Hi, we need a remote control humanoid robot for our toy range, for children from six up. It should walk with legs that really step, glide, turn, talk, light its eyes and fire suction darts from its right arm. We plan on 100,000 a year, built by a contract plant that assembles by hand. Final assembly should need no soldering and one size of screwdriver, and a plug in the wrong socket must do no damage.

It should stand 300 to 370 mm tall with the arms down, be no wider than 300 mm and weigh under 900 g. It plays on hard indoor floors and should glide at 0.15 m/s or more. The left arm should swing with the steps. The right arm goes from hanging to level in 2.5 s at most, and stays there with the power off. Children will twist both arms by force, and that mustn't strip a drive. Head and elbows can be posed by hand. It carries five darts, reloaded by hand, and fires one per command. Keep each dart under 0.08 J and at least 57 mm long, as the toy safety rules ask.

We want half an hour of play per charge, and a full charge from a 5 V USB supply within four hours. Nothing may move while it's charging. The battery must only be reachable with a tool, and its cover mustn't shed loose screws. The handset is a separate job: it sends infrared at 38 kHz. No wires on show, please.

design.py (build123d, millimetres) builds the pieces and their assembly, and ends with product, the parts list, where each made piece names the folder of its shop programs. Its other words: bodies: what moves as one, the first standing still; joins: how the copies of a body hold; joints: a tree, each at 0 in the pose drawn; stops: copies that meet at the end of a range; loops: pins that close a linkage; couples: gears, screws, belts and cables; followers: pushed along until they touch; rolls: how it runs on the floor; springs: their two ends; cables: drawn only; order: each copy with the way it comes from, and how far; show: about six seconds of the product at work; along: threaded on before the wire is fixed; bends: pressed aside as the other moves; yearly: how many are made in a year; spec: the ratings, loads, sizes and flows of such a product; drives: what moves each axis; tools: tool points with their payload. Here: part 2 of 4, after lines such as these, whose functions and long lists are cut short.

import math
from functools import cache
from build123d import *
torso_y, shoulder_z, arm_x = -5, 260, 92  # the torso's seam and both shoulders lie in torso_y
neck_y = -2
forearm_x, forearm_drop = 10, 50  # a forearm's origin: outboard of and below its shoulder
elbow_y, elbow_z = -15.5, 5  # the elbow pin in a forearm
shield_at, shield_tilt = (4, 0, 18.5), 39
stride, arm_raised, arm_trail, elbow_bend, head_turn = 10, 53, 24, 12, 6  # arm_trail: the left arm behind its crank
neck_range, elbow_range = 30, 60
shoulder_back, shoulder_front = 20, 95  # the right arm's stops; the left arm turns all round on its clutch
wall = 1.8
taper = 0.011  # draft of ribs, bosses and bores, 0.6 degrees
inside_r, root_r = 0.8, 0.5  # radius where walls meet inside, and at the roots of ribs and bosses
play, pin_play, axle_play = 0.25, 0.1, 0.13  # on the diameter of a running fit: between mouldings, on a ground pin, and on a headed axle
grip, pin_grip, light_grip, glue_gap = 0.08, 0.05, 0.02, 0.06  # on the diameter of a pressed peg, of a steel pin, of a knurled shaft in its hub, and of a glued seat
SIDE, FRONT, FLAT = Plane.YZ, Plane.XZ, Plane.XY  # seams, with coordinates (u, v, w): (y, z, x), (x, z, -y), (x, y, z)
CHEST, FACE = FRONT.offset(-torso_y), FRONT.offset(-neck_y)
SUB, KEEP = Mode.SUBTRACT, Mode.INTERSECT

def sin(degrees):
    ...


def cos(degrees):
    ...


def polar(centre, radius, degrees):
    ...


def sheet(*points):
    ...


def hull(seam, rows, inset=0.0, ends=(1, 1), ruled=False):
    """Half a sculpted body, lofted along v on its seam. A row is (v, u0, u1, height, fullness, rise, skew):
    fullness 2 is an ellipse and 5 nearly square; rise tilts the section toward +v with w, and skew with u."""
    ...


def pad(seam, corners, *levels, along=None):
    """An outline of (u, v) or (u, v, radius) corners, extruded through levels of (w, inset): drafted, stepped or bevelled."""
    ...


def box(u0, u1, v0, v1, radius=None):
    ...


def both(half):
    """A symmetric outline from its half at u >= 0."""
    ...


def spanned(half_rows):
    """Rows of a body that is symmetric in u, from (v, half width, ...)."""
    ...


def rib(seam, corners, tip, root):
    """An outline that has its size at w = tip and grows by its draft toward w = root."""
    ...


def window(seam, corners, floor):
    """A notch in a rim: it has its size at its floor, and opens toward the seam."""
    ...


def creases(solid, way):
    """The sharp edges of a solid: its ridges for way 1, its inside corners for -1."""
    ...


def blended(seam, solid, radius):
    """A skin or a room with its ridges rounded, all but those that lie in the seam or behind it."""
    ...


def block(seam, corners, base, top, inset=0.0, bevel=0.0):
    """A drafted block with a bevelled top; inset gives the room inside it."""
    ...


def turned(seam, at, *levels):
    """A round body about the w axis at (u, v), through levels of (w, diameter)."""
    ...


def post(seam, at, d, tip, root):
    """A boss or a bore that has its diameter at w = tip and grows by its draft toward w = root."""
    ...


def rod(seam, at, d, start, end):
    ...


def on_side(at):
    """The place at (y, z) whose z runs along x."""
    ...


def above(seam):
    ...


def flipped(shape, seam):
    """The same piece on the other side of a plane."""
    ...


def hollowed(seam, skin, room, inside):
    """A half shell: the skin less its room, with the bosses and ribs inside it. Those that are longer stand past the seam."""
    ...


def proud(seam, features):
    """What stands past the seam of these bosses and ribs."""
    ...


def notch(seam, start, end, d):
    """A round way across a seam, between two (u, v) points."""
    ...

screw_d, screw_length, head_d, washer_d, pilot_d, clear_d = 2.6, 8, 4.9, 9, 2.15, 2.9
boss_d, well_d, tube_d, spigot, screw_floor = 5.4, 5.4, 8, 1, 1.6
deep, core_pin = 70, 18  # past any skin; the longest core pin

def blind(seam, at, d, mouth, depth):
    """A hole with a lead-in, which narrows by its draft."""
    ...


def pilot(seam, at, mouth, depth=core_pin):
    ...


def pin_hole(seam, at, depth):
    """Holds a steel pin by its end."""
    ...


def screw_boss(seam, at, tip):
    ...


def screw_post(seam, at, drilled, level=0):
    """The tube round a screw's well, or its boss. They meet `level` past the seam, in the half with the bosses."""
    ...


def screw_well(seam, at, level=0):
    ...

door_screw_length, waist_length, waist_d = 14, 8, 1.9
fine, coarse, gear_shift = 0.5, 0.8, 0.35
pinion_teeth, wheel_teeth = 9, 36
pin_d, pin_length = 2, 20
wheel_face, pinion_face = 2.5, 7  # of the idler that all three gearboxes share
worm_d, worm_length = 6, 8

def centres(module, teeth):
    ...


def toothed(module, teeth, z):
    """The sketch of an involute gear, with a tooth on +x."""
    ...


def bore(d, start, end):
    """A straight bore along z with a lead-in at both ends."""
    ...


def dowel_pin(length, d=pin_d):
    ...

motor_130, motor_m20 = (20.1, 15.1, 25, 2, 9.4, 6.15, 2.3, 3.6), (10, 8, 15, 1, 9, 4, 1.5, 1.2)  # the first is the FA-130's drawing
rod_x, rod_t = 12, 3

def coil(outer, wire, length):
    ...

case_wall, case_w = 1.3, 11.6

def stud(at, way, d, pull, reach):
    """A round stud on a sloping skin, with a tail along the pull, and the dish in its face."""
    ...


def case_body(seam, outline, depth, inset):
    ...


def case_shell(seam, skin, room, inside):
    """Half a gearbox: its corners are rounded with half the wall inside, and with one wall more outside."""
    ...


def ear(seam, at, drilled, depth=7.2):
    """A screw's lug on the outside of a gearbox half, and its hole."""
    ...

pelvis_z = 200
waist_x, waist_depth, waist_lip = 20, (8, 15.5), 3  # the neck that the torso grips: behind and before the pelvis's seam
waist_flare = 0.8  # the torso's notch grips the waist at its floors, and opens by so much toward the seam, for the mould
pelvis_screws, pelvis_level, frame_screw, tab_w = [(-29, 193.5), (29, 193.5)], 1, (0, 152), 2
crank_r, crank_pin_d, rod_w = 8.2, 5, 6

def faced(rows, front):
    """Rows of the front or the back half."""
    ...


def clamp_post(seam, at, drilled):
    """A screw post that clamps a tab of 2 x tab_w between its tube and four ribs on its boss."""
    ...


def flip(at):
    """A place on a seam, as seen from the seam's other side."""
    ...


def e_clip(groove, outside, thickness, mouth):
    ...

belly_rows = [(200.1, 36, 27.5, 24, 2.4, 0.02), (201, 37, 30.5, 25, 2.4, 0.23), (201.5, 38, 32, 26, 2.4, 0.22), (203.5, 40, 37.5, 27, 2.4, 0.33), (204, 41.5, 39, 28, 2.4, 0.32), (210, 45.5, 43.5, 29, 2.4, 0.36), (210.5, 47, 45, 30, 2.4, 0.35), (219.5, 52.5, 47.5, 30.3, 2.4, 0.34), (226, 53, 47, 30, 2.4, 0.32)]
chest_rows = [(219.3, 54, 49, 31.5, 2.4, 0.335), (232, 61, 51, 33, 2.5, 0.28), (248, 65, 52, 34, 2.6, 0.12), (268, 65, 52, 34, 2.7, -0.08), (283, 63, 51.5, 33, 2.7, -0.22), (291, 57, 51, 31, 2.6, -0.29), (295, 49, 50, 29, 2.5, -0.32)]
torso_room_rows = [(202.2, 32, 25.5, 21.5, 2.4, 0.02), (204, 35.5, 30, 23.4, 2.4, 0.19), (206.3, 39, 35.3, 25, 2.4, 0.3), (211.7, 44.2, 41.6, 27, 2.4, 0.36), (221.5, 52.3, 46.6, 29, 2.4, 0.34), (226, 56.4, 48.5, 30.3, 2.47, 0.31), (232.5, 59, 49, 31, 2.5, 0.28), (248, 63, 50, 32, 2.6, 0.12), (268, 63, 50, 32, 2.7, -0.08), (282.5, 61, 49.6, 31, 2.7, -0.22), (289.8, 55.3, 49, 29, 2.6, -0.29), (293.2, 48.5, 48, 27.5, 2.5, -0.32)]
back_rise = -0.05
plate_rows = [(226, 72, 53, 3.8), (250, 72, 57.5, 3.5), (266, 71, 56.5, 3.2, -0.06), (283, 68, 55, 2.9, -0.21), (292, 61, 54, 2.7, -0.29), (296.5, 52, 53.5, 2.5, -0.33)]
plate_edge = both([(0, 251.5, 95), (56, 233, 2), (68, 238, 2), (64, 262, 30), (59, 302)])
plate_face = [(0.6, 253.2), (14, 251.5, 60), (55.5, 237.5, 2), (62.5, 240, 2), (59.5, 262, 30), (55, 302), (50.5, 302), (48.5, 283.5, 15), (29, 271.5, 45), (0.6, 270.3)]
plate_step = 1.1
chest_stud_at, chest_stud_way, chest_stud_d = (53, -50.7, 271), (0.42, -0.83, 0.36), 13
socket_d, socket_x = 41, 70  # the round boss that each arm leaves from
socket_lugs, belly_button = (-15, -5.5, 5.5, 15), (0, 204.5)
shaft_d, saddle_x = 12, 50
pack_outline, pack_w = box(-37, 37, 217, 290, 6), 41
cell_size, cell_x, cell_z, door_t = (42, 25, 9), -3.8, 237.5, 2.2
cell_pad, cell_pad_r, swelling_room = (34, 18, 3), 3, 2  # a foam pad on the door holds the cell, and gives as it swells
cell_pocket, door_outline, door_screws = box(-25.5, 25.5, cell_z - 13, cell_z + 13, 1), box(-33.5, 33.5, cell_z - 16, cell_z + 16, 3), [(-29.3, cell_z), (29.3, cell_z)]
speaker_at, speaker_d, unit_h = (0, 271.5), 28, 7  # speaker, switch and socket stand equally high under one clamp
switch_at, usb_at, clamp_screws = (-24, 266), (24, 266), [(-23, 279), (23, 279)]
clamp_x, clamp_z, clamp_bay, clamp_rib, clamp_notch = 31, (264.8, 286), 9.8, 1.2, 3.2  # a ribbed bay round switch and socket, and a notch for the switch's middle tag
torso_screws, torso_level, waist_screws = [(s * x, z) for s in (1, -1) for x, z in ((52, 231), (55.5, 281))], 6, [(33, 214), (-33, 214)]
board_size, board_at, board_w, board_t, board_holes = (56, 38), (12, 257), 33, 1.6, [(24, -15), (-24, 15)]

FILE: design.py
eye_pads, hand_pads = (0, -4.1, 0, 4, 3.6), (0, -3, 0, 2, 3.6)  # the leads are soldered into these
lobe_x, lobe_r, lobe_t, blade_r = 54.5, 9.8, 3, 8.7  # the cam on a shoulder shaft, and its switches' blades
leaf_body, leaf_blade, leaf_t, leaf_w, leaf_tags = (3, 2.4, 6), 16, 0.2, 11, [(-2.7, y, -1.3) for y in (-0.6, 0.6)]
stride_lobe_x, stride_lobe_r, stride_blade_r = 26.75, 12.7, 11.6  # the cam on the left arm's crank, and its switch's blade
# The crank's hub runs between a saddle under the collar and a ledge in the back, which take the push and the pull of its rod
crank_hub_d, crank_saddle_x, crank_saddle_w, crank_web_x, crank_rib, crank_ledge_t, crank_ledge_h = 15, 24.4, 4.5, 20, 1.2, 2.1, 9
crank_seat_r = (crank_hub_d + play) / 2
# The leaf switches in the back, (u, v, w, turn): arm level, arm down, stride. Each is turned so that its lobe presses it shut.
leaf_seats = [*((-lobe_x - lobe_t / 2, shoulder_z + s * (blade_r + leaf_t / 2), leaf_w, 90 + 90 * s) for s in (1, -1)), (stride_lobe_x, shoulder_z - stride_blade_r - leaf_t / 2, 9.5, 0)]
usb_tags, speaker_tags = [(x, -2.5, unit_h + 1.5) for x in (-1, 1)], [(x, -10, 4.8) for x in (-3, 3)]
switch_size, switch_knob, switch_travel = (6.7, 12.7, 6.4), 4, 2.2  # slide switch SS12D10
switch_seat, switch_tags = unit_h - switch_size[2], [(0, v, switch_size[2] + 3) for v in (-4.7, 0)]
cell_floor = pack_w - door_t - cell_size[2] - swelling_room
cell_poles = (-1, 1)  # plus and minus, across both plug and socket
cell_socket_at, cell_socket_size, cell_socket_pins = (21.75, 231), (5.9, 7.6, 4.8), [(x, -2.8, -3.4) for x in cell_poles]  # JST PH, beside the cell
collar_tilt, collar_tab = 16, (53, 8, 288, 290)
COLLAR = Plane((0, torso_y, 293.5), x_dir=(1, 0, 0), z_dir=(0, -sin(collar_tilt), cos(collar_tilt)))
collar_outline = both([(44.6, -51, 42.5), (42, 34, 32)])
collar_hem = [(-70, 273), (-14, 288), (4, 288), (9, 290.6), (45, 290.8), (45, 260), (-70, 260)]
COLLAR_FLOOR = Plane((0, torso_y, 288.5), x_dir=(1, 0, 0), z_dir=(0, -0.17, 1))
ARM_AXIS = Plane((0, torso_y, shoulder_z), x_dir=(0, 1, 0), z_dir=(1, 0, 0))


def torso_rows(rows, front):
    return [(*r[:5], r[5] if front else max(r[5], back_rise)) for r in faced(rows, front)]


def collar_ring(*levels):
    return pad(COLLAR, collar_outline, *levels, along=(0, 0, 1))


def collar_skin(inset):
    return collar_ring((-18, inset - 1.8), (0.5, inset + 0.2), (7.5 - inset, inset + 4)) - pad(SIDE, collar_hem, (-60, -inset), (60, -inset))


@cache
def torso_body(front, inset):
    d, x = socket_d - 2 * inset, socket_x - inset
    with BuildPart() as torso:
        if inset:
            add(hull(CHEST, torso_rows(torso_room_rows, front)))
        else:
            add(hull(CHEST, torso_rows(chest_rows, front)))
            add(hull(CHEST, faced(belly_rows, front), ruled=True))
        add(turned(ARM_AXIS, (0, 0), (-x, 0), (0.5 - x, d - 2), (1.5 - x, d), (-54, d + 3), (54, d + 3), (x - 1.5, d), (x - 0.5, d - 2), (x, 0)) & above(CHEST))
        if not inset:
            ring = rod(ARM_AXIS, (0, 0), socket_d + 2.4, -x, x) & above(CHEST)
            add([ring & rib(CHEST, box(s * (x - 5), s * (x - 1.8), shoulder_z + z - 1.7, shoulder_z + z + 1.7), 25, 0) for s in (1, -1) for z in socket_lugs])
        if not front:
            pack = block(CHEST, pack_outline, 8, pack_w, inset, 2.5)
            if inset:
                cell_bay = pad(CHEST, cell_pocket, (cell_floor - wall, 0.1 - wall), (45, -0.1 - wall))
                add(cell_bay, mode=SUB)
                pack = blended(CHEST.offset(8), pack.cut(cell_bay, rib(CHEST, box(-40, 40, 210, cell_z + 17.7), pack_w - door_t - wall, 45)), inside_r)
            add(pack)
            if not inset:
                fillet([edge for edge in creases(torso.part, -1) if pack.distance_to(edge @ 0.5) < 0.01], inside_r)
        elif inset:
            add(hull(CHEST, spanned(plate_rows), plate_step + 1.5) & block(CHEST, plate_edge, 0, 70, inset))
        else:
            add(hull(CHEST, spanned(plate_rows), plate_step) & block(CHEST, plate_edge, 0, 70))
            add([hull(CHEST, spanned(plate_rows)) & block(CHEST, [(s * c[0], *c[1:]) for c in plate_face], 0, 70, -0.55) for s in (1, -1)])
    return torso.part


def torso_half(front):
    sides = (1, -1)
    inside = [screw_post(CHEST, at, not front, torso_level) for at in torso_screws] + [clamp_post(CHEST, at, not front) for at in waist_screws]
    inside += [rib(CHEST, box(s * saddle_x, s * (saddle_x + 1.2), *span), 0, deep) for s in sides for span in ((shoulder_z - 13, shoulder_z + 13), (collar_tab[2] - 2.2, 297))]
    skin, dishes = torso_body(front, 0), []
    if front:
        inside += [screw_boss(CHEST, (board_at[0] - u, board_at[1] + v), board_w + board_t) for u, v in board_holes]
        studs = [stud((s * chest_stud_at[0], *chest_stud_at[1:]), (s * chest_stud_way[0], *chest_stud_way[1:]), chest_stud_d, (0, -1, 0), 8) for s in sides]
        skin, dishes = skin.fuse(turned(CHEST, belly_button, (27.5, 4.6), (30.2, 4.4), (30.8, 3.2)), *(boss for boss, dish in studs)), [dish for boss, dish in studs]
    else:
        for s, past in ((1, shoulder_front - 90), (-1, shoulder_back)):  # the right arm's stops
            face = Plane((0, torso_y, shoulder_z), x_dir=(1, 0, 0), z_dir=(0, -cos(past), -s * sin(past)))
            inside.append(rib(CHEST, box(1 - socket_x, 5 - socket_x, shoulder_z + s * 8.6, shoulder_z + s * 22), 0, deep) & above(face))
        floor = pack_w - wall
        inside += [screw_boss(CHEST, at, floor - unit_h) for at in clamp_screws] + [post(CHEST, at, boss_d, pack_w - door_screw_length - 2.2, deep) for at in door_screws]
        inside.append(post(CHEST, speaker_at, speaker_d + 2.4, floor - 2.5, deep) - rod(CHEST, speaker_at, speaker_d + 0.2, 0, deep))
        for (u, v), a, b, seat in ((switch_at, switch_size[0] / 2 + 0.1, switch_size[1] / 2 + 0.1, floor - switch_seat), (usb_at, 2.1, 4.6, deep)):
            inside.append(rib(CHEST, box(u - a - 1.1, u + a + 1.1, v - b - 1.1, v + b + 1.1), floor - 3, deep) - pad(CHEST, box(u - a, u + a, v - b, v + b), (0, 0), (seat, 0)))
        for u, v, w, turn in leaf_seats:
            a, b, length = leaf_body
            inside.append(rib(CHEST, box(u - a / 2 - 1.1, u + a / 2 + 1.1, v - b / 2 - 1.1, v + b / 2 + 1.1), w + length - 3, deep) - pad(CHEST, box(u - a / 2, u + a / 2, v - b / 2, v + b / 2), (0, -glue_gap / 2), (w + length, -glue_gap / 2)))
        web, top = crank_web_x + crank_rib, shoulder_z - crank_seat_r
        ledge = [(crank_web_x, top), (crank_web_x, top - crank_ledge_h), (web, top - crank_ledge_h), (web, top - crank_ledge_t, inside_r), (crank_saddle_x, top - crank_ledge_t), (crank_saddle_x, top)]
        inside.append(rib(CHEST, ledge, -crank_saddle_w / 2, pack_w))  # under the crank's hub
    with BuildPart() as half:
        add(hollowed(CHEST, skin, torso_body(front, wall), inside))
        add(collar_skin(-0.2) if front else collar_skin(-0.2).mirror(CHEST), mode=SUB)
        add(notch(CHEST, (-80, shoulder_z), (80, shoulder_z), shaft_d + play), mode=SUB)
        add(rib(CHEST, box(-collar_tab[0] - 0.3, collar_tab[0] + 0.3, collar_tab[2] - 0.05, collar_tab[3] + 0.05), collar_tab[1] + 0.1, -1), mode=SUB)
        waist_floor = waist_depth[front] + 0.1 + (torso_y if front else -torso_y)
        add(pad(CHEST, box(-waist_x + 0.15, waist_x - 0.15, pelvis_z - 2, pelvis_z + 3.5), (-1, -waist_flare * (1 + 1 / waist_floor)), (waist_floor, 0)), mode=SUB)
        if front:
            add(dishes, mode=SUB)
            add([turned(CHEST, (s * (chest_stud_at[0] - 0.3), chest_stud_at[2] - 0.25), (43, 3.2), (45.9, 3), (46.3, 1.8)) for s in sides])  # a pip in each stud
        else:
            add([screw_well(CHEST, at, torso_level) for at in torso_screws] + [screw_well(CHEST, at, -tab_w) for at in waist_screws], mode=SUB)
            add([blended(CHEST, pad(CHEST, door_outline, (pack_w - door_t, -0.15), (45, -0.3)), inside_r), blended(CHEST, rib(CHEST, cell_pocket, cell_floor, pack_w), inside_r)], mode=SUB)
            add([pilot(CHEST.reverse(), flip(at), waist_length - pack_w, 7) + post(CHEST, at, clear_d, pack_w - waist_length, pack_w) for at in door_screws], mode=SUB)
            add(rib(CHEST, box(17.5, 18.6, cell_z - 13.5, cell_z - 3), cell_floor + 5, cell_floor - 0.7))  # keeps the cell off its plug, and ends short of it for a finger
            through = lambda corners: pad(CHEST, corners, (pack_w - wall - 1, 0), (45, 0))
            a, b = switch_knob / 2 + 0.2, (switch_knob + switch_travel) / 2 + 0.3
            add([through(box(-x, x, speaker_at[1] + 3.6 * k - 0.8, speaker_at[1] + 3.6 * k + 0.8, 0.7)) for k, x in ((-2, 8), (-1, 10.5), (0, 11.5), (1, 10.5), (2, 8))], mode=SUB)
            add([through(box(switch_at[0] - a, switch_at[0] + a, switch_at[1] - b, switch_at[1] + b)), through(box(usb_at[0] - 1.5, usb_at[0] + 1.5, usb_at[1] - 3.9, usb_at[1] + 3.9))], mode=SUB)
            u, v = cell_socket_at[0], cell_socket_at[1] + cell_socket_pins[0][1]
            add(pad(CHEST, box(u - 1.9, u + 1.9, v - 0.8, v + 0.8), (cell_floor - wall - 0.5, 0), (cell_floor + 0.5, 0)), mode=SUB)  # for the socket's pins
    return half.part


def make_chest():
    return torso_half(True)


def make_back():
    return flipped(torso_half(False), CHEST)


def make_battery_door():
    """Lies on z = 0 with its outside up; a ring guards each screw head, and the holes are narrower than the thread."""
    with BuildPart() as door:
        add(pad(FLAT, door_outline, (0, 0.6), (0.6, 0), (door_t, 0.05)))
        add([turned(FLAT, at, (door_t, 7.8), (door_t + 2.2, 7.4)) - post(FLAT, at, well_d, door_t, 5) for at in door_screws])
        add([rod(FLAT, at, pilot_d, 0, door_t) for at in door_screws], mode=SUB)
    return door.part


def make_cell_pad():
    with BuildPart() as foam:
        with BuildSketch():
            RectangleRounded(*cell_pad[:2], cell_pad_r)
        extrude(amount=cell_pad[2])
    return foam.part


def make_speaker_clamp():
    """It backs switch and socket behind their middles. Its ribs stand on the pack's floor, and take the push of a plug past the screws."""
    (low, high), (u, v), a, r = clamp_z, switch_at, clamp_bay / 2, clamp_notch / 2
    with BuildPart() as clamp:
        add(pad(FLAT, box(-clamp_x, clamp_x, low, high, 1), (0, 0), (wall, 0.05)))
        for x in (switch_at[0], usb_at[0]):
            add(rib(FLAT, box(x - a - clamp_rib, x + a + clamp_rib, low + 1, high - 1), -unit_h, 0) - rib(FLAT, box(x - a, x + a, low, high - 1 - clamp_rib), 0, -unit_h))
        fillet(creases(clamp.part, -1), root_r)
        add(pad(FLAT, box(u - r, u + r, low - r, v + r, 1), (0, 0), (wall, -0.05)), mode=SUB)
        add([rod(FLAT, at, clear_d, 0, wall) for at in clamp_screws], mode=SUB)
    return clamp.part


def make_speaker():
    with BuildPart() as speaker:
        add(turned(FLAT, (0, 0), (0, speaker_d), (2.6, speaker_d), (4.5, 16), (unit_h, 16)))
        add(turned(FLAT, (0, 0), (0, speaker_d - 3), (1.8, 9)), mode=SUB)
        with Locations(*speaker_tags):
            Box(2, 2.5, 1.6, align=(Align.CENTER, Align.CENTER, Align.MAX))
    return speaker.part


def make_cell():
    with BuildPart() as cell:
        Box(*cell_size)
        fillet(cell.edges().filter_by(Axis.X), 1.5)
    return cell.part


def make_cell_socket():
    with BuildPart() as socket:
        Box(*cell_socket_size, align=(Align.CENTER, Align.CENTER, Align.MIN))
        with Locations((0, cell_socket_size[1] / 2, cell_socket_size[2] / 2)):
            Box(4.8, 2 * 4.85, 3.4, mode=SUB)
        with Locations(*cell_socket_pins):
            Box(0.5, 0.5, 3.4, align=(Align.CENTER, Align.CENTER, Align.MIN))
    return socket.part


def make_cell_plug():
    """Its shoulder lies on y = 0; it holds by friction."""
    with BuildPart() as plug:
        Box(5.8, 2, 4.5, align=(Align.CENTER, Align.MIN, Align.CENTER))
        Box(4.83, 4.8, 3.43, align=(Align.CENTER, Align.MAX, Align.CENTER))
    return plug.part


def make_power_switch():
    """Its third pin is clipped off."""
    with BuildPart() as body:
        Box(*switch_size, align=(Align.CENTER, Align.CENTER, Align.MIN))
        with Locations((0, 0, 2)):
            Box(switch_knob + 1.1, switch_knob + 1 + switch_travel, 2.1, mode=SUB)
            Box(switch_knob + 0.1, switch_knob + switch_travel, 4, mode=SUB)
        with Locations(*switch_tags):
            Box(1.2, 0.7, 3, align=(Align.CENTER, Align.CENTER, Align.MAX))
    return body.part


def make_power_switch_slider():
    with BuildPart() as slider:
        with Locations((0, 0, 2)):
            Box(switch_knob + 1, switch_knob + 1, 2)
            Box(switch_knob, switch_knob, 6, align=(Align.CENTER, Align.CENTER, Align.MAX))
    return slider.part


def make_usb_socket():
    """Micro-USB B: the mouth is 6.9 x 1.85."""
    with BuildPart() as socket:
        Box(4, 9, unit_h, align=(Align.CENTER, Align.CENTER, Align.MIN))
        Box(2.8, 7.6, 1.6, align=(Align.CENTER, Align.CENTER, Align.MAX))
        Box(1.85, 6.9, 7, mode=SUB)
        with Locations(*usb_tags):
            Box(0.4, 1.2, 1.5, align=(Align.CENTER, Align.CENTER, Align.MAX))
    return socket.part


def make_leaf_switch():
    """Its body lies under z = 0; the blade stands up from it and closes when it is pressed toward -y."""
    with BuildPart() as switch:
        Box(*leaf_body, align=(Align.CENTER, Align.CENTER, Align.MAX))
        Box(1.8, leaf_t, leaf_blade, align=(Align.CENTER, Align.CENTER, Align.MIN))
        with Locations(*leaf_tags):
            Box(1.2, 0.3, 1, align=(Align.MIN, Align.CENTER, Align.CENTER))
    return switch.part


def make_main_board():
    with BuildPart() as board:
        with BuildSketch():
            RectangleRounded(*board_size, 2)
            with Locations(*board_holes):
                Circle(1.45, mode=SUB)
        extrude(amount=board_t)
    return board.part


# ---- Collar, neck and head
neck = (0, neck_y)
neck_d, neck_flats, neck_seat, neck_floor, neck_end, head_z = 10, 8.6, 292.5, 290, 284.5, 295
neck_top = head_z + 4.2
o_ring, o_ring_set, washer_t, clip_groove, clip_t = 1.5, 1.25, 2, 8, 1  # E-clip DIN 6799 8
passage_d, neck_passage_d, neck_lug, neck_stop_r, neck_stop_d, neck_groove = 5, 6, (10.5, 2.8), 10, 4, neck_floor - o_ring_set - washer_t
head_rows = [(head_z, 11, 25, 11, 3, 0.03), (299, 16.5, 28.5, 16, 3.2, 0.02), (306, 19.3, 29, 18.5, 3.6, 0), (314, 19.3, 27.5, 19, 3.8, 0), (323, 18.5, 25, 18, 4, -0.02), (328, 17.3, 22, 15, 4.2, -0.05), (330.5, 15.5, 18, 11, 4.2, -0.08)]
crest_outline = both([(12.5, -19), (15.9, -12), (16.9, neck_y), (21, 16, 1.2), (12, 10.5), (0, 11.5)])
crest_side = [(-20, 328.8), (16, 334.6), (16, 333.4), (neck_y, 330.65), (neck_y, 329.4), (-20, 327.9)]
brow_at, brow_way = (15.6, -24.6, 320), (0.72, -0.62, 0.3)
ear_z, ear_d, ear_x, ear_flange = 316, 23.5, 23.5, 13.5
eye_x, eye_z, eye_d, lens_w = 8.3, 309, 5, 24.8
visor_outline = both([(0, 307.5), (7, 302), (16, 304, 1), (13.8, 315, 1), (10, 315.5), (0, 312.5)])
nose_outline = both([(0, 295.6), (4.5, 296.5), (8, 299.8), (0, 306)])
head_screws, visor_posts, board_props = [(-7, 323), (7, 323)], [(-12.3, 308), (12.3, 308)], [(-10.5, 304.8), (10.5, 304.8)]
eye_board_w, eye_board_size = 16, (29, 12)


def crank_saddle():
    """A T-rib over the crank's hub. It wraps the hub's back, where the rod pushes it, and runs out level in front, so that it slides on."""
    x, roof = crank_saddle_x - crank_rib, shoulder_z + crank_seat_r
    with BuildPart() as saddle:
        add(rib(FLAT, box(x, crank_saddle_x, torso_y - crank_saddle_w, torso_y + crank_saddle_w), roof - 2, neck_floor))
        add(rib(FLAT, box(crank_web_x, x + crank_rib / 2, torso_y - crank_rib / 2, torso_y + crank_rib / 2), roof + 2, neck_floor))
        add(pad(SIDE, [(torso_y - 10, shoulder_z - 1), (torso_y + crank_seat_r, shoulder_z - 1), (torso_y + crank_seat_r, roof, crank_seat_r), (torso_y - 10, roof)], (crank_web_x, 0), (saddle_x, 0)), mode=SUB)
        add(above(COLLAR_FLOOR.offset(-wall / 2)), mode=SUB)
    return saddle.part


def make_collar():
    """A dished ring that slopes forward; the torso's saddle ribs hold its two tabs."""
    x, w, z0, z1 = collar_tab
    aside = neck_range + math.degrees(math.asin((neck_lug[1] + neck_stop_d / 2) / neck_stop_r))
    with BuildPart() as collar:
        add(collar_skin(0))
        add(collar_ring((-19, 0), (0, 1.95), (4.4, 4.35)), mode=SUB)
        add(collar_ring((-19, 13.7), (5, 5.3)) & above(COLLAR_FLOOR.offset(-wall)))
        add(collar_ring((-19, 15.6), (7.6, 6.3)) & above(COLLAR_FLOOR), mode=SUB)
        add(turned(FLAT, neck, (283, 26.4), (neck_seat, 26)) & above(COLLAR_FLOOR.offset(-1)))
        add([post(FLAT, neck, 21, neck_floor, 280), rod(FLAT, neck, neck_d + play, 280, 300)], mode=SUB)
        add([pad(FLAT, box(s * 43.2, s * x, torso_y - w, torso_y + w), (z0, 0), (z1, 0)) for s in (1, -1)])
        add([post(FLAT, polar(neck, neck_stop_r, s * aside), neck_stop_d, neck_seat + 1.9, neck_seat) for s in (1, -1)])  # stop the neck
        add(crank_saddle())
        with Locations(COLLAR_FLOOR), PolarLocations(0, 5, -60, 150):
            add(pad(FLAT, box(-2.2, 2.2, -28, -17), (-0.5, 0), (1.4, 0.9)))
    return collar.part


def make_neck_post():
    """Keyed in the head by its square; an O-ring under the collar gives it friction."""
    groove, land = neck_groove, neck_groove - clip_t - 0.05
    with BuildPart() as neck_post:
        add(turned(FLAT, (0, 0), (neck_end, neck_d - 1), (neck_end + 0.5, neck_d), (land, neck_d), (land, clip_groove), (groove, clip_groove), (groove, neck_d), (neck_seat, neck_d), (neck_seat, 15), (head_z - 0.2, 15), (head_z - 0.2, neck_d), (head_z + 2.2, neck_d), (head_z + 2.2, 14), (neck_top, 14)))
        add([pad(FLAT, box(-9, 9, s * neck_flats / 2, s * 9), (head_z - 0.2, 0), (310, 0)) for s in (1, -1)], mode=SUB)
        add(pad(FRONT, box(-neck_d / 2 - 0.05, neck_d / 2 + 0.05, head_z - 0.4, head_z + 2.4), (-neck_flats / 2, 0.05), (0, 0), (neck_flats / 2, 0.05)))
        add(pad(FLAT, box(6, neck_lug[0], -neck_lug[1], neck_lug[1]), (neck_seat + 0.1, 0), (head_z - 0.3, 0)))
        add(neck_core(), mode=SUB)
    return neck_post.part


def neck_core():
    return post(FLAT, (0, 0), neck_passage_d, neck_end, neck_top + 21)


def make_e_clip():
    return e_clip(clip_groove, 2 * clip_groove, clip_t, 7)


def make_washer():
    return coil(20, 4.75, washer_t)


def make_o_ring():
    with BuildPart() as ring:
        Torus((neck_d + o_ring) / 2, o_ring / 2)
    return ring.part


@cache
def head_body(front, inset):
    facets = [above(Plane((s * brow_at[0], *brow_at[1:]), z_dir=(s * brow_way[0], *brow_way[1:])).offset(-0.8 * inset)) for s in (1, -1)]
    return hull(FACE, faced(head_rows, front), inset).cut(*facets) if front else hull(FACE, faced(head_rows, front), inset)


def head_half(front):
    inside = [screw_post(FACE, at, not front) for at in head_screws]
    skin = head_body(front, 0)
    if front:
        skin += pad(FACE, nose_outline, (24, 0), (28.6, 0.15), (30.3, 1.9))
    else:
        inside += [post(FACE, (u, v), 3.2, -eye_board_w, deep) for u, v in board_props]
        inside += [rib(FACE, box(s * (ear_flange - 1.5), s * (ear_flange - 0.3), ear_z - 4.5, ear_z + 3), 0, deep) for s in (1, -1)]  # behind the ears
    with BuildPart() as half:
        add(hollowed(FACE, skin, head_body(front, wall), inside))
        add([notch(FACE, (s * ear_flange, ear_z), (s * 30, ear_z), ear_d + 0.2) for s in (1, -1)], mode=SUB)
        add(pad(FACE, box(-neck_d / 2 - 0.1, neck_d / 2 + 0.1, 290, head_z + 3), (-1, 0), (neck_flats / 2 + 0.05, 0.06)), mode=SUB)
        if front:
            add(pad(FACE, visor_outline, (12, -0.2), (34, 0.1)), mode=SUB)
            add(pad(SIDE, crest_side, (-25, 0), (25, 0)) & pad(FLAT, crest_outline, (327, -0.2), (335, 0.6)))
        else:
            add([screw_well(FACE, at) for at in head_screws], mode=SUB)
    return half.part


def make_face_shell():
    return head_half(True)


def make_head_back():
    return flipped(head_half(False), FACE)


def make_visor():
    """Dark, but clear to infrared. Its flange lies behind the face; its posts carry the eye board."""
    with BuildPart() as visor:
        add(head_body(True, wall + 0.15) & pad(FACE, box(-15, 15, 301, 316.8, 2), (eye_board_w + 3, 0), (34, 0.2)))
        add(head_body(True, 0.7) & pad(FACE, visor_outline, (eye_board_w + 3, 0.15), (34, 0.45)))
        add(head_body(True, wall + 1.6), mode=SUB)
        for at in visor_posts:
            add(turned(FACE, at, (eye_board_w + 0.2, 1.5), (eye_board_w + 0.5, 1.9), (eye_board_w + board_t, 1.9), (eye_board_w + board_t, 3), (24.3, 3.15)))
        add([rod(FACE, (s * eye_x, eye_z), eye_d, 20, 34) for s in (1, -1)], mode=SUB)
    return visor.part


def make_eye_lens():
    with BuildPart() as lens:
        add(turned(FLAT, (0, 0), (0, eye_d - 0.5), (0.3, eye_d - glue_gap), (3.4, eye_d - glue_gap)))
        fillet(lens.edges().sort_by(Axis.Z)[-1], 1.2)
    return lens.part


def make_ear():
    """A cup whose flange is trapped inside the head; z runs outward from the flange."""
    h = ear_x - ear_flange
    with BuildPart() as cup:
        add(turned(FLAT, (0, 0), (0, ear_d), (h - 2.4, ear_d - 0.2), (h, ear_d - 5), (h, 15.5), (h - 0.9, 14)))
        add(pad(FLAT, box(-13.2, 13.2, -3.5, 3.5), (0, 0), (1.2, 0)))
        add(turned(FLAT, (0, 0), (0, ear_d - 3), (h - 3.6, ear_d - 3.2), (h - 2.3, ear_d - 6)), mode=SUB)
        add(pad(FLAT, box(-1.6, 1.6, -6, 6), (h - 1, 0), (h - 0.2, 0.4)))
    return cup.part


def make_eye_board():
    with BuildPart() as board:
        with BuildSketch():
            RectangleRounded(*eye_board_size, 1.5)
            with Locations(*[(u, v - eye_z) for u, v in visor_posts]):
                Circle(1.05, mode=SUB)
        extrude(amount=board_t)
    return board.part


# ---- Shoulders. Distances x are from the torso's middle. Each shaft takes its torque through a toothed clutch.
shaft_end, ring_x, wheel_x0, wheel_x1, disc_t, flats_end, shaft_step, shaft_tip = 17, 22, 22, 28, 3, 37.4, 47, 81
journal_d, journal_flats, ring_wire, ring_groove, sector_r = 10, 8, 0.8, 9.2, 15
head_x, head_t, head_size = 73, 3, (26, 12)
clutch_teeth, clutch_h, clutch_r, disc_d = 12, 0.6, (7.2, 9.8), 20.6
disc_x = wheel_x1 + clutch_h
clutch_room = round(shaft_step - washer_t - disc_x - disc_t, 1)
left_clutch_spring, right_clutch_spring = (16, 1.2, clutch_room), (16, 1.4, clutch_room)  # greased, they slip at about 0.14 and 0.25 N m; dry, at under twice that
# Right shoulder: worm, idler 36/9, middle gear 50/9, shoulder gear 45; 1000 to 1. Places are (y, z) from the shoulder.
middle_teeth, shoulder_teeth, middle_way, worm_wheel_way = 50, 45, 270, 173
middle_at = polar((0, 0), centres(coarse, shoulder_teeth), middle_way)
worm_wheel_at = polar(middle_at, centres(fine, middle_teeth), worm_wheel_way)
worm_centres = fine * (wheel_teeth / 2 - gear_shift) + worm_d / 2
worm_at = polar(worm_wheel_at, worm_centres, 180)
arm_worm_at = 5
arm_motor_z = worm_at[1] + arm_worm_at + worm_length / 2
arm_case_x, arm_case_inner, arm_case_outer, middle_x = waist_screws[0][0], 14.4, 11.6, (21, 36.5, 39.5)
arm_case = [(-35.6, -14.4, 3), (-31.8, -25.4, 3), (-10, -36.2, 12), (14.5, -36.2, 13), (14.5, -15.5), (21, -9, 14), (21, 21, 20), (-12, 21, 14), (-19, 15.7), (-35.6, 15.7, 2.2)]
arm_case_screws, middle_pin_x, idler_pin_x = [(17.2, -21.5), (-25.2, -31.7)], 2, 1.8


def clutch_ring(z, way):
    """Radial face teeth that stand on z and point that way. Their flanks of 17 degrees let go against the friction on the shaft's flats."""
    root, tip = (math.tan(math.radians(a)) for a in (180 / clutch_teeth - 1.2, 0.8))
    with BuildPart() as teeth:
        with BuildPart(mode=Mode.PRIVATE) as tooth:
            for r in clutch_r:
                with BuildSketch(SIDE.offset(r)):
                    Polygon(*[(-r * root, z), (r * root, z), (r * tip, z + way * clutch_h), (-r * tip, z + way * clutch_h)][::way], align=None)
            loft(ruled=True)
        with PolarLocations(0, clutch_teeth, 90 / clutch_teeth * (way + 1)):
            add(tooth.part)
    return teeth.part


def shaft_core():
    return post(SIDE, (0, 0), passage_d, shaft_end, shaft_tip + 21)


def make_shoulder_shaft():
    """Hollow for the leads. Its head is trapped in the upper arm; on the right, the small quarter works the end switches and the large one meets the stops."""
    flange = socket_x - wall - 0.75
    with BuildPart() as shaft:
        add(turned(SIDE, (0, 0), (shaft_end, journal_d - 1), (shaft_end + 0.5, journal_d), (ring_x - ring_wire, journal_d), (ring_x - ring_wire, ring_groove), (ring_x, ring_groove), (ring_x, journal_d), (shaft_step, journal_d), (shaft_step, shaft_d), (flange - 2, shaft_d), (flange - 2, 16), (flange, 16), (flange, shaft_d), (shaft_tip, shaft_d)))
        add([pad(SIDE, box(s * journal_flats / 2, s * 9, -9, 9), (0, 0), (flats_end, 0)) for s in (1, -1)], mode=SUB)
        add(pad(FRONT, box(head_x, head_x + head_t, -head_size[0] / 2, head_size[0] / 2), (-head_size[1] / 2, 0.08), (0, 0), (head_size[1] / 2, 0.08)) - rod(SIDE, (0, 0), shaft_d - 1, 0, 90))
        for r, start, end in ((lobe_r, lobe_x, lobe_x + lobe_t), (sector_r, flange - 4, flange - 0.1)):
            add(rod(SIDE, (0, 0), 2 * r, start - 1, end + 1) & pad(FRONT, box(start, end, 0, 16), (0, 0), (16, 0.18)))
        add(shaft_core(), mode=SUB)
    return shaft.part


def make_clutch_disc():
    """Slides on the shaft's flats; its teeth point to -z."""
    with BuildPart() as disc:
        add(turned(FLAT, (0, 0), (0, disc_d), (disc_t, disc_d), (disc_t, 12.8), (7, 12.7)))
        add(clutch_ring(0, -1))
        with BuildSketch():
            Circle((journal_d + 0.2) / 2)
            Rectangle(journal_flats + 0.2, 20, mode=KEEP)
        extrude(amount=7, taper=-0.6, mode=SUB)
    return disc.part


def make_left_clutch_spring():
    return coil(*left_clutch_spring)


def make_right_clutch_spring():
    return coil(*right_clutch_spring)


def make_snap_ring():
    with BuildPart() as ring:
        Torus((ring_groove + ring_wire) / 2, ring_wire / 2 - 0.01, major_angle=335)
    return ring.part

def make_shoulder_gear():
    face = wheel_x1 - wheel_x0
    with BuildPart() as gear:
        extrude(toothed(coarse, shoulder_teeth, 0), face - 1, dir=(0, 0, 1))
        add(turned(FLAT, (0, 0), (face - 1, 21), (face, 21)))
        add(turned(FLAT, (0, 0), (0, 29.4), (3, 29.2)) - turned(FLAT, (0, 0), (0, 14.8), (3, 15)), mode=SUB)
        add(clutch_ring(face, 1))
        add(rod(FLAT, (0, 0), journal_d + 0.15, 0, face), mode=SUB)
    return gear.part


stride_lobe = (232, 260)


def make_arm_crank():
    """Turns on the left shaft; its pin points to -z and takes the rod from the pelvis. Its lobe shuts the stride switch while the left leg is ahead."""
    face, tip = wheel_x1 - wheel_x0, rod_x - 0.3 - wheel_x0
    with BuildPart() as crank:
        add(turned(FLAT, (0, 0), (0, crank_hub_d - 0.2), (face - 2.5, crank_hub_d), (face - 2.5, 22.4), (face, 22.4)))
        add(turned(FLAT, (crank_r, 0), (tip, crank_pin_d - 0.15), (0, crank_pin_d + 0.1), (face - 2.5, crank_pin_d + 0.2)))
        add(pad(FLAT, [polar((0, 0), 10, stride_lobe[0]), polar((0, 0), 10, stride_lobe[1]), *(polar((0, 0), stride_lobe_r, stride_lobe[1] - k * (stride_lobe[1] - stride_lobe[0]) / 4) for k in range(5))], (face - 2.5, 0), (face, 0)))
        add(clutch_ring(face, 1), rotation=(0, 0, arm_trail))
        add([rod(FLAT, (0, 0), journal_d + 0.15, 0, face), pilot(FLAT, (crank_r, 0), tip, 13)], mode=SUB)
    return crank.part


def make_middle_gear():
    start, wheel, end = (x - middle_x[0] for x in middle_x)
    with BuildPart() as gear:
        extrude(toothed(coarse, pinion_teeth, 0), 7, dir=(0, 0, 1))
        add(turned(FLAT, (0, 0), (7, 9.1), (wheel, 9.3)))
        extrude(toothed(fine, middle_teeth, wheel), end - wheel, dir=(0, 0, 1))
        fit, wide = pin_d + 0.06, pin_d + 0.29  # a straight land at each end, the closer one under the fine teeth, and the draft between them
        add(turned(FLAT, (0, 0), (-0.1, wide + 0.6), (0.2, wide), (3, wide), (end - 3, fit), (end - 0.2, fit), (end + 0.1, fit + 0.6)), mode=SUB)
    return gear.part


def worm(core):
    """One start, right-handed; its lead angle of 4.8 degrees locks it."""
    lead, root, tip = math.pi * fine, worm_d / 2 - 1.2 * fine, worm_d / 2 + 0.9 * fine
    turns = [Pos(0, 0, k * lead) for k in range(-1, 6)]
    path = Edge.make_helix(lead, lead, worm_d / 2)
    groove = Solid.sweep(sheet((root, 0, -0.22), (tip + 0.1, 0, -0.64), (tip + 0.1, 0, 0.64), (root, 0, 0.22)), path, is_frenet=True)
    with BuildPart() as blank:
        add(turned(FLAT, (0, 0), (0, 2 * tip), (worm_length, 2 * tip)))
        for place in turns:
            add(place * groove, mode=SUB)
        add(core, mode=SUB)
    return blank.part


def worm_core(motor, at):
    """The blind bore of a worm that stands `at` from the motor's face when it is pressed home."""
    d = motor[3] - light_grip
    return turned(FLAT, (0, 0), (-21, d + 0.5), (0, d + 0.5), (0.3, d), (motor[4] - at, d))


def make_shoulder_worm():
    return worm(worm_core(motor_130, arm_worm_at))


def make_launcher_worm():
    return worm(worm_core(motor_m20, cam_worm_at))


def arm_case_half(outer):
    """The gearbox hangs on the right shaft; a tab under a torso screw takes its reaction."""
    depth, way = (arm_case_outer, -1) if outer else (arm_case_inner, 1)
    wheel_end = wheel_face / 2 + (pinion_face if outer else 0)
    spacers = [(middle_at, (middle_x[2] - arm_case_x if outer else arm_case_x - middle_x[0]) + 0.2), (worm_wheel_at, wheel_end + 0.2)]
    inside = [post(SIDE, at, 4.6, w, deep) for at, w in spacers] + [rib(SIDE, box(worm_at[0] - 12, worm_at[0] + 5.6, arm_motor_z - 1.4, arm_motor_z - 0.2), 0, 16)]
    inside += [rib(SIDE, box(worm_at[0] + 7.7, worm_at[0] + 8.8, z, z + 2.4), 0, 16) for z in (arm_motor_z + 1, arm_motor_z + 20)]
    if not outer:
        inside.append(rib(SIDE, box(worm_at[0] - 0.6, worm_at[0] + 0.6, arm_motor_z - 0.5, 20), motor_130[0] / 2 + 0.1, 16))
    skin, room = case_body(SIDE, arm_case, depth, 0), case_body(SIDE, arm_case, depth, case_wall)
    if outer:
        top = shaft_step - arm_case_x + 0.3
        skin, room = skin + post(SIDE, (0, 0), 23.6, top + 1.6, 5), room + post(SIDE, (0, 0), 20.8, top, 5)
    ears = [ear(SIDE, at, not outer) for at in arm_case_screws]
    tab_z = waist_screws[0][1] - shoulder_z
    with BuildPart() as half:
        add(case_shell(SIDE, skin, room, inside))
        add([lug - case_body(SIDE, arm_case, depth, 0.6) for lug, hole in ears])
        add(pad(SIDE, box(-tab_w, tab_w, tab_z - 5, -35.6), (0, 0), (6, 0.07)))
        add([hole for lug, hole in ears] + [notch(SIDE, (-5, tab_z), (5, tab_z), boss_d + 0.35)], mode=SUB)
        add([post(SIDE, at, 4.4, depth + 1.5, depth - 0.5) for at, w in spacers])
        add([pin_hole(SIDE, at, w) for at, w in ((middle_at, long_pin / 2 + way * middle_pin_x + 0.2), (worm_wheel_at, pin_length / 2 - way * idler_pin_x + 0.2))], mode=SUB)
        add(rod(SIDE, (0, 0), (shaft_d if outer else journal_d) + 0.2, 5, 30), mode=SUB)
        add(notch(SIDE, (worm_at[0], arm_motor_z - 2), (worm_at[0], arm_motor_z + 1), motor_130[5] + 0.1), mode=SUB)
        add(notch(SIDE, (worm_at[0], arm_motor_z + 24), (worm_at[0], arm_motor_z + 28), motor_130[0] / 2 + 0.1), mode=SUB)  # for the motor's rear boss
        add(rib(SIDE, box(-40, worm_at[0] - 7, arm_motor_z + 21, arm_motor_z + 25), 4, -1), mode=SUB)  # for the motor's tags
    return half.part


long_pin = 24


def make_long_pin():
    return dowel_pin(long_pin)


def make_shoulder_gearbox():
    return flipped(arm_case_half(True), SIDE)


def make_shoulder_gearbox_lid():
    return arm_case_half(False)


# ---- Upper arms, drawn as the left one. Origin on the shoulder's axis.
shoulder_outline = [(-12, -21, 2), (21, -23, 3), (22, -1, 3), (-4, 20, 3), (-12, 20, 2)]
biceps_outline = [(forearm_x - 12, -42, 2), (forearm_x + 12, -42, 2), (forearm_x + 10, -12), (forearm_x - 15, -12)]
biceps_chamfer = [(-5, -42.01), (-25, -22), (-25, -50), (-5, -50)]
rosette_plate = [(-11, 2, 3), (-6, -11, 4), (5, -12, 4), (11, -3, 3), (8, 5), (-5, 15, 2), (-10, 14, 2)]
rosette, rosette_d, rosette_level, arm_screw = (0, -1), 17, -6, (forearm_x, -13)
shoulder_w, biceps_w, barrel_d = 18.5, 16.5, 38
elbow_t, elbow_bar, elbow_hub, elbow_pin = 8, (-28, -20), 5.2, (24, 3)
elbow_pocket = [(-11.3, -22.9), (-11.3, -25.1), (-3.3, -25.1), (-3.3, -33.2), (-12.5, -35.6), (-12.4, -37.9), (-9.9, -40.6), (-8.6, -41.2), (-2.4, -37.8), (3.3, -30.7), (3.3, -25.1), (11.3, -25.1), (11.3, -22.9)]
rosette_ribs, shoulder_ribs = [[(-8, 2), (-6.8, 3), (-7.6, 12.4), (-8.8, 12.4)], [(3, 6), (1.4, 6.2), (-5.4, 12.4), (-4.4, 13.2)]], (-20, -16.5, -13)
elbow_at = (elbow_y * cos(elbow_bend) + elbow_z * sin(elbow_bend), elbow_z * cos(elbow_bend) - elbow_y * sin(elbow_bend) - forearm_drop)
SHIELD = Plane(shield_at, x_dir=(cos(shield_tilt), 0, -sin(shield_tilt)), z_dir=(sin(shield_tilt), 0, cos(shield_tilt)))
shield_d, shield_rim, shield_h = 85, 12.5, 23.5
shield_screws, bracket_floor, bracket_foot, bracket_web = [(0, 24), (0, -24)], -2.2, -3.7, 1


def arm_blocks(front, inset):
    """Shoulder, biceps and barrel, or the rooms inside them, whose corners are still to be rounded."""
    face = socket_x + 0.5 - arm_x + inset
    shoulder, biceps = (block(FRONT, [c[:2] if inset else c for c in outline], 0, w, inset, bevel) for outline, w, bevel in ((shoulder_outline, shoulder_w, 4.5), (biceps_outline, biceps_w, 3.5)))
    barrel = turned(SIDE, (0, 0), (face, 0), (face + 0.45, barrel_d - 4 - 2 * inset), (face + 2, barrel_d - 1.5 - 2 * inset), (-7, barrel_d - 2 * inset)) & above(FRONT)
    return shoulder, biceps - pad(SIDE, biceps_chamfer, (-30, -inset), (40, -inset)) if front else biceps, barrel


def arm_room(front, posts):
    """The room round the screw posts and the saddle that holds the shaft's head."""
    shoulder, biceps, barrel = arm_blocks(front, wall)
    saddle = [rib(FRONT, box(shaft_tip - arm_x - 2, shaft_tip - arm_x - 0.8, -10, 10), 0, deep), *(rib(FRONT, box(-23, shaft_tip - arm_x - 0.8, s * 9.5, s * 10.7), 0, deep) for s in (1, -1))]
    with BuildPart() as room:
        add(blended(FRONT, shoulder.cut(*posts), root_r))
        add(blended(FRONT, biceps, inside_r) & pad(FRONT, box(-30, 30, -50, arm_screw[1] - tube_d / 2 - 1), (-1, 0), (deep, 0)))
        add(blended(FRONT, barrel.cut(*saddle), root_r))
    return room.part


@cache
def arm_half(front):
    u, (low, high) = forearm_x, elbow_bar
    posts = [screw_post(FRONT, rosette, front, rosette_level), screw_post(FRONT, arm_screw, not front)]
    bar_seat = rib(FRONT, box(u - elbow_t / 2 - 1.4, u + elbow_t / 2 + 1.4, low - 1.3, high + 1.3), 7, deep) - pad(FRONT, box(u - elbow_t / 2, u + elbow_t / 2, low, high), (0, -0.2), (deep, 0.6))
    tongue = lambda end: [(p.X, p.Z) for p in (SHIELD.from_local_coords((s, 0, n)) for s, n in box(-3, 14, end, 0))]
    with BuildPart() as half:
        skin = pad(FRONT, rosette_plate, (13, 0), (shoulder_w + 0.3, 0.15), (shoulder_w + 1, 1)) + arm_blocks(front, 0)
        add([hollowed(FRONT, skin, arm_room(front, posts), [bar_seat]), *proud(FRONT, posts)])
        face = shoulder_w + 1
        add(turned(FRONT, rosette, (face - 0.5, rosette_d), (face + 0.9, rosette_d - 1)) - turned(FRONT, rosette, (face, rosette_d - 4), (face + 0.9, rosette_d - 3.2)))
        add(turned(FRONT, rosette, (face - 0.2, 9), (face + 1.1, 8)))
        add([pad(FRONT, [polar(rosette, r, k + a) for r, a in ((3.9, -9), (7, -5), (7, 5), (3.9, 9))], (face - 0.2, 0), (face + 0.7, 0.15)) for k in (30, 150, 270)])
        add([pad(FRONT, corners, (face - 0.2, 0), (face + 0.7, 0.15)) for corners in rosette_ribs])
        add([pad(FRONT, box(20, 22.6, z, z + 2.3), (0, 0), (12.5, 0.35)) for z in shoulder_ribs])
        add(pad(FRONT, box(u - 6, u + 1, -27.5, -19.5, 1), (biceps_w - 0.5, 0), (biceps_w + 1.6, 0.9)))
        add(pad(FRONT, box(u - 7, u - 1.5, -18.3, -11.2), (shoulder_w - 0.5, 0), (shoulder_w + 0.7, 0.4)))
        add(turned(FRONT, (u + 4.6, -26.8), (biceps_w - 0.6, 5), (biceps_w + 0.5, 4.9), (biceps_w + 1, 3.8)) - rib(FRONT, box(u + 4.2, u + 5, -30, -23), biceps_w + 0.4, 20))
        add(turned(SIDE, (0, -32), (u + 10, 9), (u + 12.6, 8), (u + 13, 5)) & above(FRONT))
        add(notch(FRONT, (-25, 0), (shaft_tip - arm_x, 0), shaft_d + 0.1), mode=SUB)
        add(rib(FRONT, box(head_x - arm_x - 0.1, head_x - arm_x + head_t + 0.1, -head_size[0] / 2 - 0.3, head_size[0] / 2 + 0.3), head_size[1] / 2 + 0.05, -1), mode=SUB)
        add(pad(FRONT, tongue(-8), (-1, -0.1), (bracket_web + 0.1, -0.1)), mode=SUB)
        add(pad(FRONT, tongue(bracket_foot), (-1, -0.6), (bracket_web + 0.6, -0.6)), mode=SUB)  # its mouth clears the bracket's fillets
        if not front:
            add(window(FRONT, box(0.5, 6.5, -45, -38), 11), mode=SUB)  # for the leads
        else:
            add(rib(FRONT, box(u - elbow_t / 2 - 0.1, u + elbow_t / 2 + 0.1, -45, -30.5), 15.2, -1), mode=SUB)  # for the elbow link
        add(screw_well(FRONT, rosette, rosette_level) if front else screw_well(FRONT, arm_screw), mode=SUB)
    return half.part


def make_left_upper_arm_front():
    return arm_half(True)


def make_left_upper_arm_back():
    return flipped(arm_half(False), FRONT)


def make_right_upper_arm_front():
    return flipped(arm_half(True), SIDE)


def make_right_upper_arm_back():
    return flipped(make_left_upper_arm_back(), SIDE)


def shield_body(inset):
    """A conical rim under a flat dome."""
    top, knee = (0, shield_h - inset), (shield_d / 2 - 2.6 - 0.9 * inset, shield_rim - 0.5 * inset)
    with BuildPart() as shield:
        with BuildSketch(FRONT):
            with BuildLine():
                Polyline(top, (0, 0), (shield_d / 2 - inset, 0), knee)
                TangentArc(top, knee, tangent=(1, 0))
            face = make_face()
            fillet(face.vertices().sort_by_distance(knee)[0], 7 - inset)
        revolve(axis=Axis.Z)
    return shield.part


def make_shield():
    return hollowed(FLAT, shield_body(0), shield_body(wall), [screw_boss(FLAT, at, bracket_floor + wall) for at in shield_screws])


def make_shield_bracket():
    """A stepped cradle on a web, whose tongue sits on the upper arm's screw boss. In the shield's coordinates."""
    eye = SHIELD.to_local_coords(Vector(rosette[0], 0, rosette[1]))
    floor, t, bend = bracket_floor, wall, inside_r + wall
    both_ways = lambda corners, w: pad(FRONT, corners, (-w, taper * w), (0, 0), (w, taper * w))
    with BuildPart() as bracket:
        add(both_ways([(-17, floor, bend), (17, floor, bend), (17, 8), (17 - t, 8), (17 - t, floor + t), (t - 17, floor + t), (t - 17, 8), (-17, 8)], 29))
        for s in (1, -1):
            add(both_ways([(s * 16, 2), (s * 31, 2, bend), (s * 31, 8), (s * (31 - t), 8), (s * (31 - t), 2 + t), (s * 16, 2 + t)], 17))
        add(pad(FRONT, [(-30, 3), (-16, 3), (-16, floor + 1), (-3, floor + 1), (-3, -8), (eye.X - 5, eye.Z - 5, 4), (14, eye.Z - 5, 4), (14, floor + 1), (16, floor + 1), (16, 3), (30, 3), (30, 9), (0, 16, 20), (-30, 9)], (-bracket_web, 0), (bracket_web, 0)))
        add([both_ways(box(s, s + 2.4, bracket_foot, floor + 1), 13) for s in (-5, 13.6)])  # bear on the arm
        fillet(creases(bracket.part, -1), inside_r)
        add(rod(FRONT, (eye.X, eye.Z), boss_d + 0.4, -3, 3), mode=SUB)
        for x, y in shield_screws:
            add(pad(FLAT, box(-clear_d / 2, clear_d / 2, y - math.copysign(clear_d / 2, y), 1.5 * y), (floor - 1, 0), (floor + t + 1, 0)), mode=SUB)
    return bracket.part


detent_z = elbow_z - elbow_hub - 0.2
detent_step, detent_t, detent_span, detent_nose = 12, 1.4, 23, 0.6  # it holds about 0.11 N m
detent_notch, detent_flank, detent_lead = 0.5, 40, 0.5  # a notch's depth and half angle; the ridge reaches deeper, so the leaf presses in every notch
elbow_sill, elbow_ledge = (-21, 7.5), box(10.5, 21, 2.8, 5.05)  # the stops, bent and straight


def make_elbow_link():
    """Its bar is trapped in the upper arm. The hub's notches take the detent; its neck stops the bent forearm."""
    y, z = elbow_at
    neck_front = y + (elbow_sill[0] - elbow_y) * cos(elbow_range) + (elbow_sill[1] - elbow_z) * sin(elbow_range)
    outline = [(-14.3, elbow_bar[1]), (-14.3, elbow_bar[0]), (-6.5, elbow_bar[0]), (-6.5, -31), (neck_front, -34), (neck_front, z), (y + 3, z - 3), (-0.5, -39.5), (6.5, -32), (6.5, elbow_bar[0]), (14.3, elbow_bar[0]), (14.3, elbow_bar[1])]
    side, draft = elbow_t / 2, taper * elbow_t / 2
    with BuildPart() as link:
        add(pad(SIDE, outline, (-side, draft), (0, 0), (side, draft)))
        add(turned(SIDE, elbow_at, (-side, 2 * (elbow_hub - draft)), (0, 2 * elbow_hub), (side, 2 * (elbow_hub - draft))))
        for bend in range(0, elbow_range + 1, detent_step):
            root = polar(elbow_at, elbow_hub - detent_notch, 270 - bend)
            add(pad(SIDE, [root, *(polar(root, 2 * detent_notch, 270 - bend + s * detent_flank) for s in (-1, 1))], (-side - 1, -draft), (0, 0), (side + 1, -draft)), mode=SUB)
        add([pad(SIDE, elbow_pocket, (s * 1.2, 0.05), (s * (elbow_t / 2 + 1), 0)) for s in (1, -1)], mode=SUB)
        add(on_side(elbow_at) * bore(elbow_pin[1] + pin_play, -elbow_t / 2, elbow_t / 2), mode=SUB)
    return link.part


def make_elbow_pin():
    return dowel_pin(*elbow_pin)


def make_elbow_detent():
    """A leaf across the forearm, held at both ends; its ridge presses into a notch of the link."""
    height = 0.2 + detent_nose
    foot = 0.1 + height * sin(detent_flank) / cos(detent_flank)
    with BuildPart() as leaf:
        with BuildSketch():
            Rectangle(detent_span + 4, 4.6)
            Rectangle(detent_span - 0.3, 6.6)
        extrude(amount=-detent_t)
        ends = leaf.edges().group_by(Axis.Z)[0].sort_by(Axis.X)
        chamfer([ends[0], ends[-1]], detent_lead)  # leads each end into its pocket
        add(pad(SIDE, [(-foot, 0), (foot, 0), (0.1, height), (-0.1, height)], (-2.5, 0), (2.5, 0)))
    return leaf.part


def elbow_fittings():
    """What both forearms have inside for the elbow: the leaf's pocket, the pivot's webs and the two stops."""
    top, mouth = detent_z + 0.3, detent_span / 2
    pocket = rib(SIDE, box(elbow_y - 3.6, elbow_y + 3.6, detent_z - detent_t - 1.25, top + 1.2), mouth, deep) - pad(SIDE, box(elbow_y - 2.35, elbow_y + 2.35, detent_z - detent_t, top), (0, -0.15), (25, 0.13))
    webs = [rib(SIDE, box(elbow_y - 1.8, elbow_y + 1.8, top + 0.9, elbow_z - 1.6), mouth, deep), rib(SIDE, box(-35, elbow_y - 1.8, elbow_z - 1.4, elbow_z + 0.8), elbow_t / 2 + 0.15, deep)]
    sill = rib(SIDE, box(-35, elbow_sill[0], elbow_sill[1] - 1.8, elbow_sill[1] - 0.05), 0, elbow_t / 2 + 2)
    return [pocket, *webs, sill, rib(SIDE, elbow_ledge, 0, deep)]


def elbow_pivot(root):
    side = elbow_t / 2 + 0.15
    return post(SIDE, (elbow_y, elbow_z), elbow_pin[1] + 3.6, side, root) - blind(SIDE, (elbow_y, elbow_z), elbow_pin[1] + 0.19, side, elbow_pin[0] / 2 + 0.2 - side)


# ---- Left forearm and fist. Origin on the forearm's axis, near its top.
forearm_rows = [(-46, -18, 18, 18, 2.7, 0.02), (-30, -20.5, 20.5, 20, 2.7), (-8, -23, 22, 21.5, 2.7), (24, -24, 22.5, 22, 2.7)]
wrist_z = -53
cuff_rows = [(wrist_z, -17, 17, 17, 2.7, 0.03), (-50, -19, 19, 18.8, 2.7, 0.02), (-43, -20, 20, 19.8, 2.7), (-40, -19.8, 19.8, 19.5, 2.7, -0.02)]
FOREARM_TOP = Plane((0, 0, 13.6), z_dir=(-0.17, -0.29, 1))
forearm_screws = [(11, -12), (9, -36), (-9, -33)]
wrist_x, wrist_w = 7, 6
fist_outline = [(-9, -53.3), (-14.5, -63.5, 1.5), (-10.5, -66.5), (-10.5, -70.5, 1.5), (-5, -76, 1.5), (7, -76, 1.5), (12.5, -69.5, 1.5), (12.5, -53.3)]
fist_w, fist_window, fist_screw = 12, box(-3, 4, -65.5, -60.5, root_r), (1, -71)
knuckles = [[(-7.4, -54.8), (-12.6, -63.2), (-8.6, -65), (-4, -59.5)], [(-5.8, -54.8), (-2.6, -59.5), (4, -59.5), (5.5, -54.8)], [(6.5, -54.8), (5, -60), (5, -65.5), (11, -68.5), (11, -54.8)], [(4.6, -66.6), (-2.6, -66.6), (-4.4, -74.4), (6.3, -74.4), (10.4, -69.4)], [(-3.8, -66.4), (-9, -66.4), (-9, -69.8), (-5.5, -73.4)]]


@cache
def forearm_body(inset):
    with BuildPart() as forearm:
        add(hull(SIDE, forearm_rows, inset, (1, -1)))
        add(hull(SIDE, cuff_rows, inset))
    return forearm.part


def forearm_half(inner):
    inside = [screw_post(SIDE, at, inner) for at in forearm_screws] + elbow_fittings() + [elbow_pivot(deep)]
    top = FOREARM_TOP if not inner else Plane(FOREARM_TOP.origin, z_dir=(-FOREARM_TOP.z_dir.X, FOREARM_TOP.z_dir.Y, FOREARM_TOP.z_dir.Z))
    with BuildPart() as half:
        add(hollowed(SIDE, forearm_body(0), forearm_body(wall), inside))
        add(above(top), mode=SUB)
        add(window(SIDE, box(-wrist_w - 0.1, wrist_w + 0.1, -56, -49), wrist_x + 0.1), mode=SUB)
        if inner:
            add([screw_well(SIDE, at) for at in forearm_screws], mode=SUB)
    return half.part


def make_left_forearm_outer():
    return forearm_half(False)


def make_left_forearm_inner():
    return flipped(forearm_half(True), SIDE)


def fist_half(front):
    with BuildPart() as half:
        skin = pad(FRONT, fist_outline, (0, 0), (3.8, 0.1), (4.4, 0.7), (fist_w - 0.6, 0.9), (fist_w, 1.5))
        room = pad(FRONT, [c[:2] for c in fist_outline], (0, 2), (fist_w - 1.4, 2.6)) - rib(FRONT, box(-4.4, 5.4, -66.9, -59.1, root_r + 1.4), 0, fist_w)
        web = [] if front else [rib(FRONT, box(fist_screw[0] - 3.4, fist_screw[0] + 3.4, fist_screw[1], -66.5), 0, fist_w)]  # joins the screw's tube to the window
        add(hollowed(FRONT, skin, blended(FRONT, room, inside_r), [screw_post(FRONT, fist_screw, not front), *web]))
        add([pad(FRONT, corners, (fist_w - 0.7, 0), (fist_w + 0.9, 0.7)) for corners in knuckles])
        add(turned(FRONT, (-5.5, -57.5), (fist_w, 5.6), (fist_w + 1.6, 4.6)))  # the thumb's knuckle
        add([block(FRONT, box(-wrist_x, wrist_x, -54.5, -50), 0, wrist_w), block(FRONT, box(-wrist_x - 3, wrist_x + 3, wrist_z + wall + 0.4, -48.6), 0, wrist_w + 3)])
        add([pad(FRONT, fist_window, (-1, 0), (20, -0.3)), blended(FRONT, rib(FRONT, box(1.8 - wrist_x, wrist_x - 1.8, -57.5, -45), wrist_w - 1.6, -1), inside_r)], mode=SUB)
        add(rib(FRONT, box(9, 14, -64.6, -58.4), 1.25, -1), mode=SUB)  # for the plate's key
        if not front:
            add(screw_well(FRONT, fist_screw), mode=SUB)
    return half.part


def make_fist_front():
    return fist_half(True)


def make_fist_back():
    return flipped(fist_half(False), FRONT)


def make_fist_plate():
    """The guard on the back of the hand; its key is trapped between the fist's halves."""
    with BuildPart() as plate:
        add(pad(FRONT, [(12.6, -53.4), (12.6, -70), (14.6, -70), (16.4, -67.5), (16.4, -53.4)], (-10.5, 0.7), (-9.7, 0.12), (0, 0), (9.7, 0.12), (10.5, 0.7)))
        add(pad(FRONT, [(13, -58.5), (10.3, -58.5), (10.3, -57), (8.8, -57), (8.8, -66), (10.3, -66), (10.3, -64.5), (13, -64.5)], (-1.2, 0.02), (0, 0), (1.2, 0.02)))
    return plate.part


# ---- Launcher: the right forearm. It fires along -z.
launcher_top, launcher_end = 7.5, -63
launcher_rows = [(launcher_end, -21.8, 21.8, 21.8, 2.5, 0.03), (-59, -23.3, 23.3, 23.3, 2.5, 0.02), (-30, -23.5, 23.5, 23.5, 2.8), (3, -23.5, 23.5, 23.5, 3), (launcher_top - 0.3, -22, 22, 22, 3, -0.03)]
launcher_rail = [(-10, -62), (-22.5, -62), (-25.5, -57), (-25.5, -12), (-28.5, -8.5), (-28.5, 4.5), (-26, launcher_top), (-10, launcher_top)]
launcher_keel = [(10, -60), (25.5, -58), (25.5, -34), (29, -30), (29, 5), (26, launcher_top + 0.4), (10, launcher_top + 0.4)]
launcher_cheek = [(-8, -59.5), (8, -59.5), (8, -27), (12, -23), (12, 5.5), (-8, 5.5)]
launcher_band, launcher_fins, launcher_panels = (-43, -38), (-45.5, -48.5, -51.5, -54.5, -57.5), [(-28.5, -4.5, 2.5, 7), (-25.5, -32, -13.5, 4.5), (-25.5, -54.5, -48, 4.5)]
launcher_boss, launcher_level, launcher_screws = (0, 0), -3, [(19.5, -33), (-19, -30)]
dart_length, dart_d, cup_d, dart_circle, darts, dart_tail = 65, 5, 11.5, 20, 5, -30
dart_ways = [-90 + k * 360 / darts for k in range(darts)]
# Inside: worm, idler 36/9, cam gear 45; 180 to 1
barrel_back, plunger_stop, latch_back, barrel_front, flange_d = -21.8, -49, -50.5, -53, 42
latch_t, latch_w, latch_nose, latch_end, latch_travel, latch_spring_end = 2.1, 7.6, 3.8, 13.4, 1.4, 19.3
plunger_t, cam_teeth, cam_d, latch_bite = 2.2, 45, 4, 0.75
cam_ramp, cam_rest, cam_hub_top = 46, 21, 4.3  # degrees of the lobe's rise, and from the last latch to where it rests
shot_lag = 10  # degrees by which the corners of the cam gear's hub trail: the shot switch opens only when the latch has dropped back
dart_spring, latch_spring = (6, 0.4, round(barrel_back - dart_tail - plunger_t, 1)), (2.2, 0.2, round(latch_spring_end - latch_end, 1))
barrel_screws = [polar((0, 0), 15.7, a) for a in (18, 162)]
cam_idler_at = (0, centres(fine, cam_teeth))
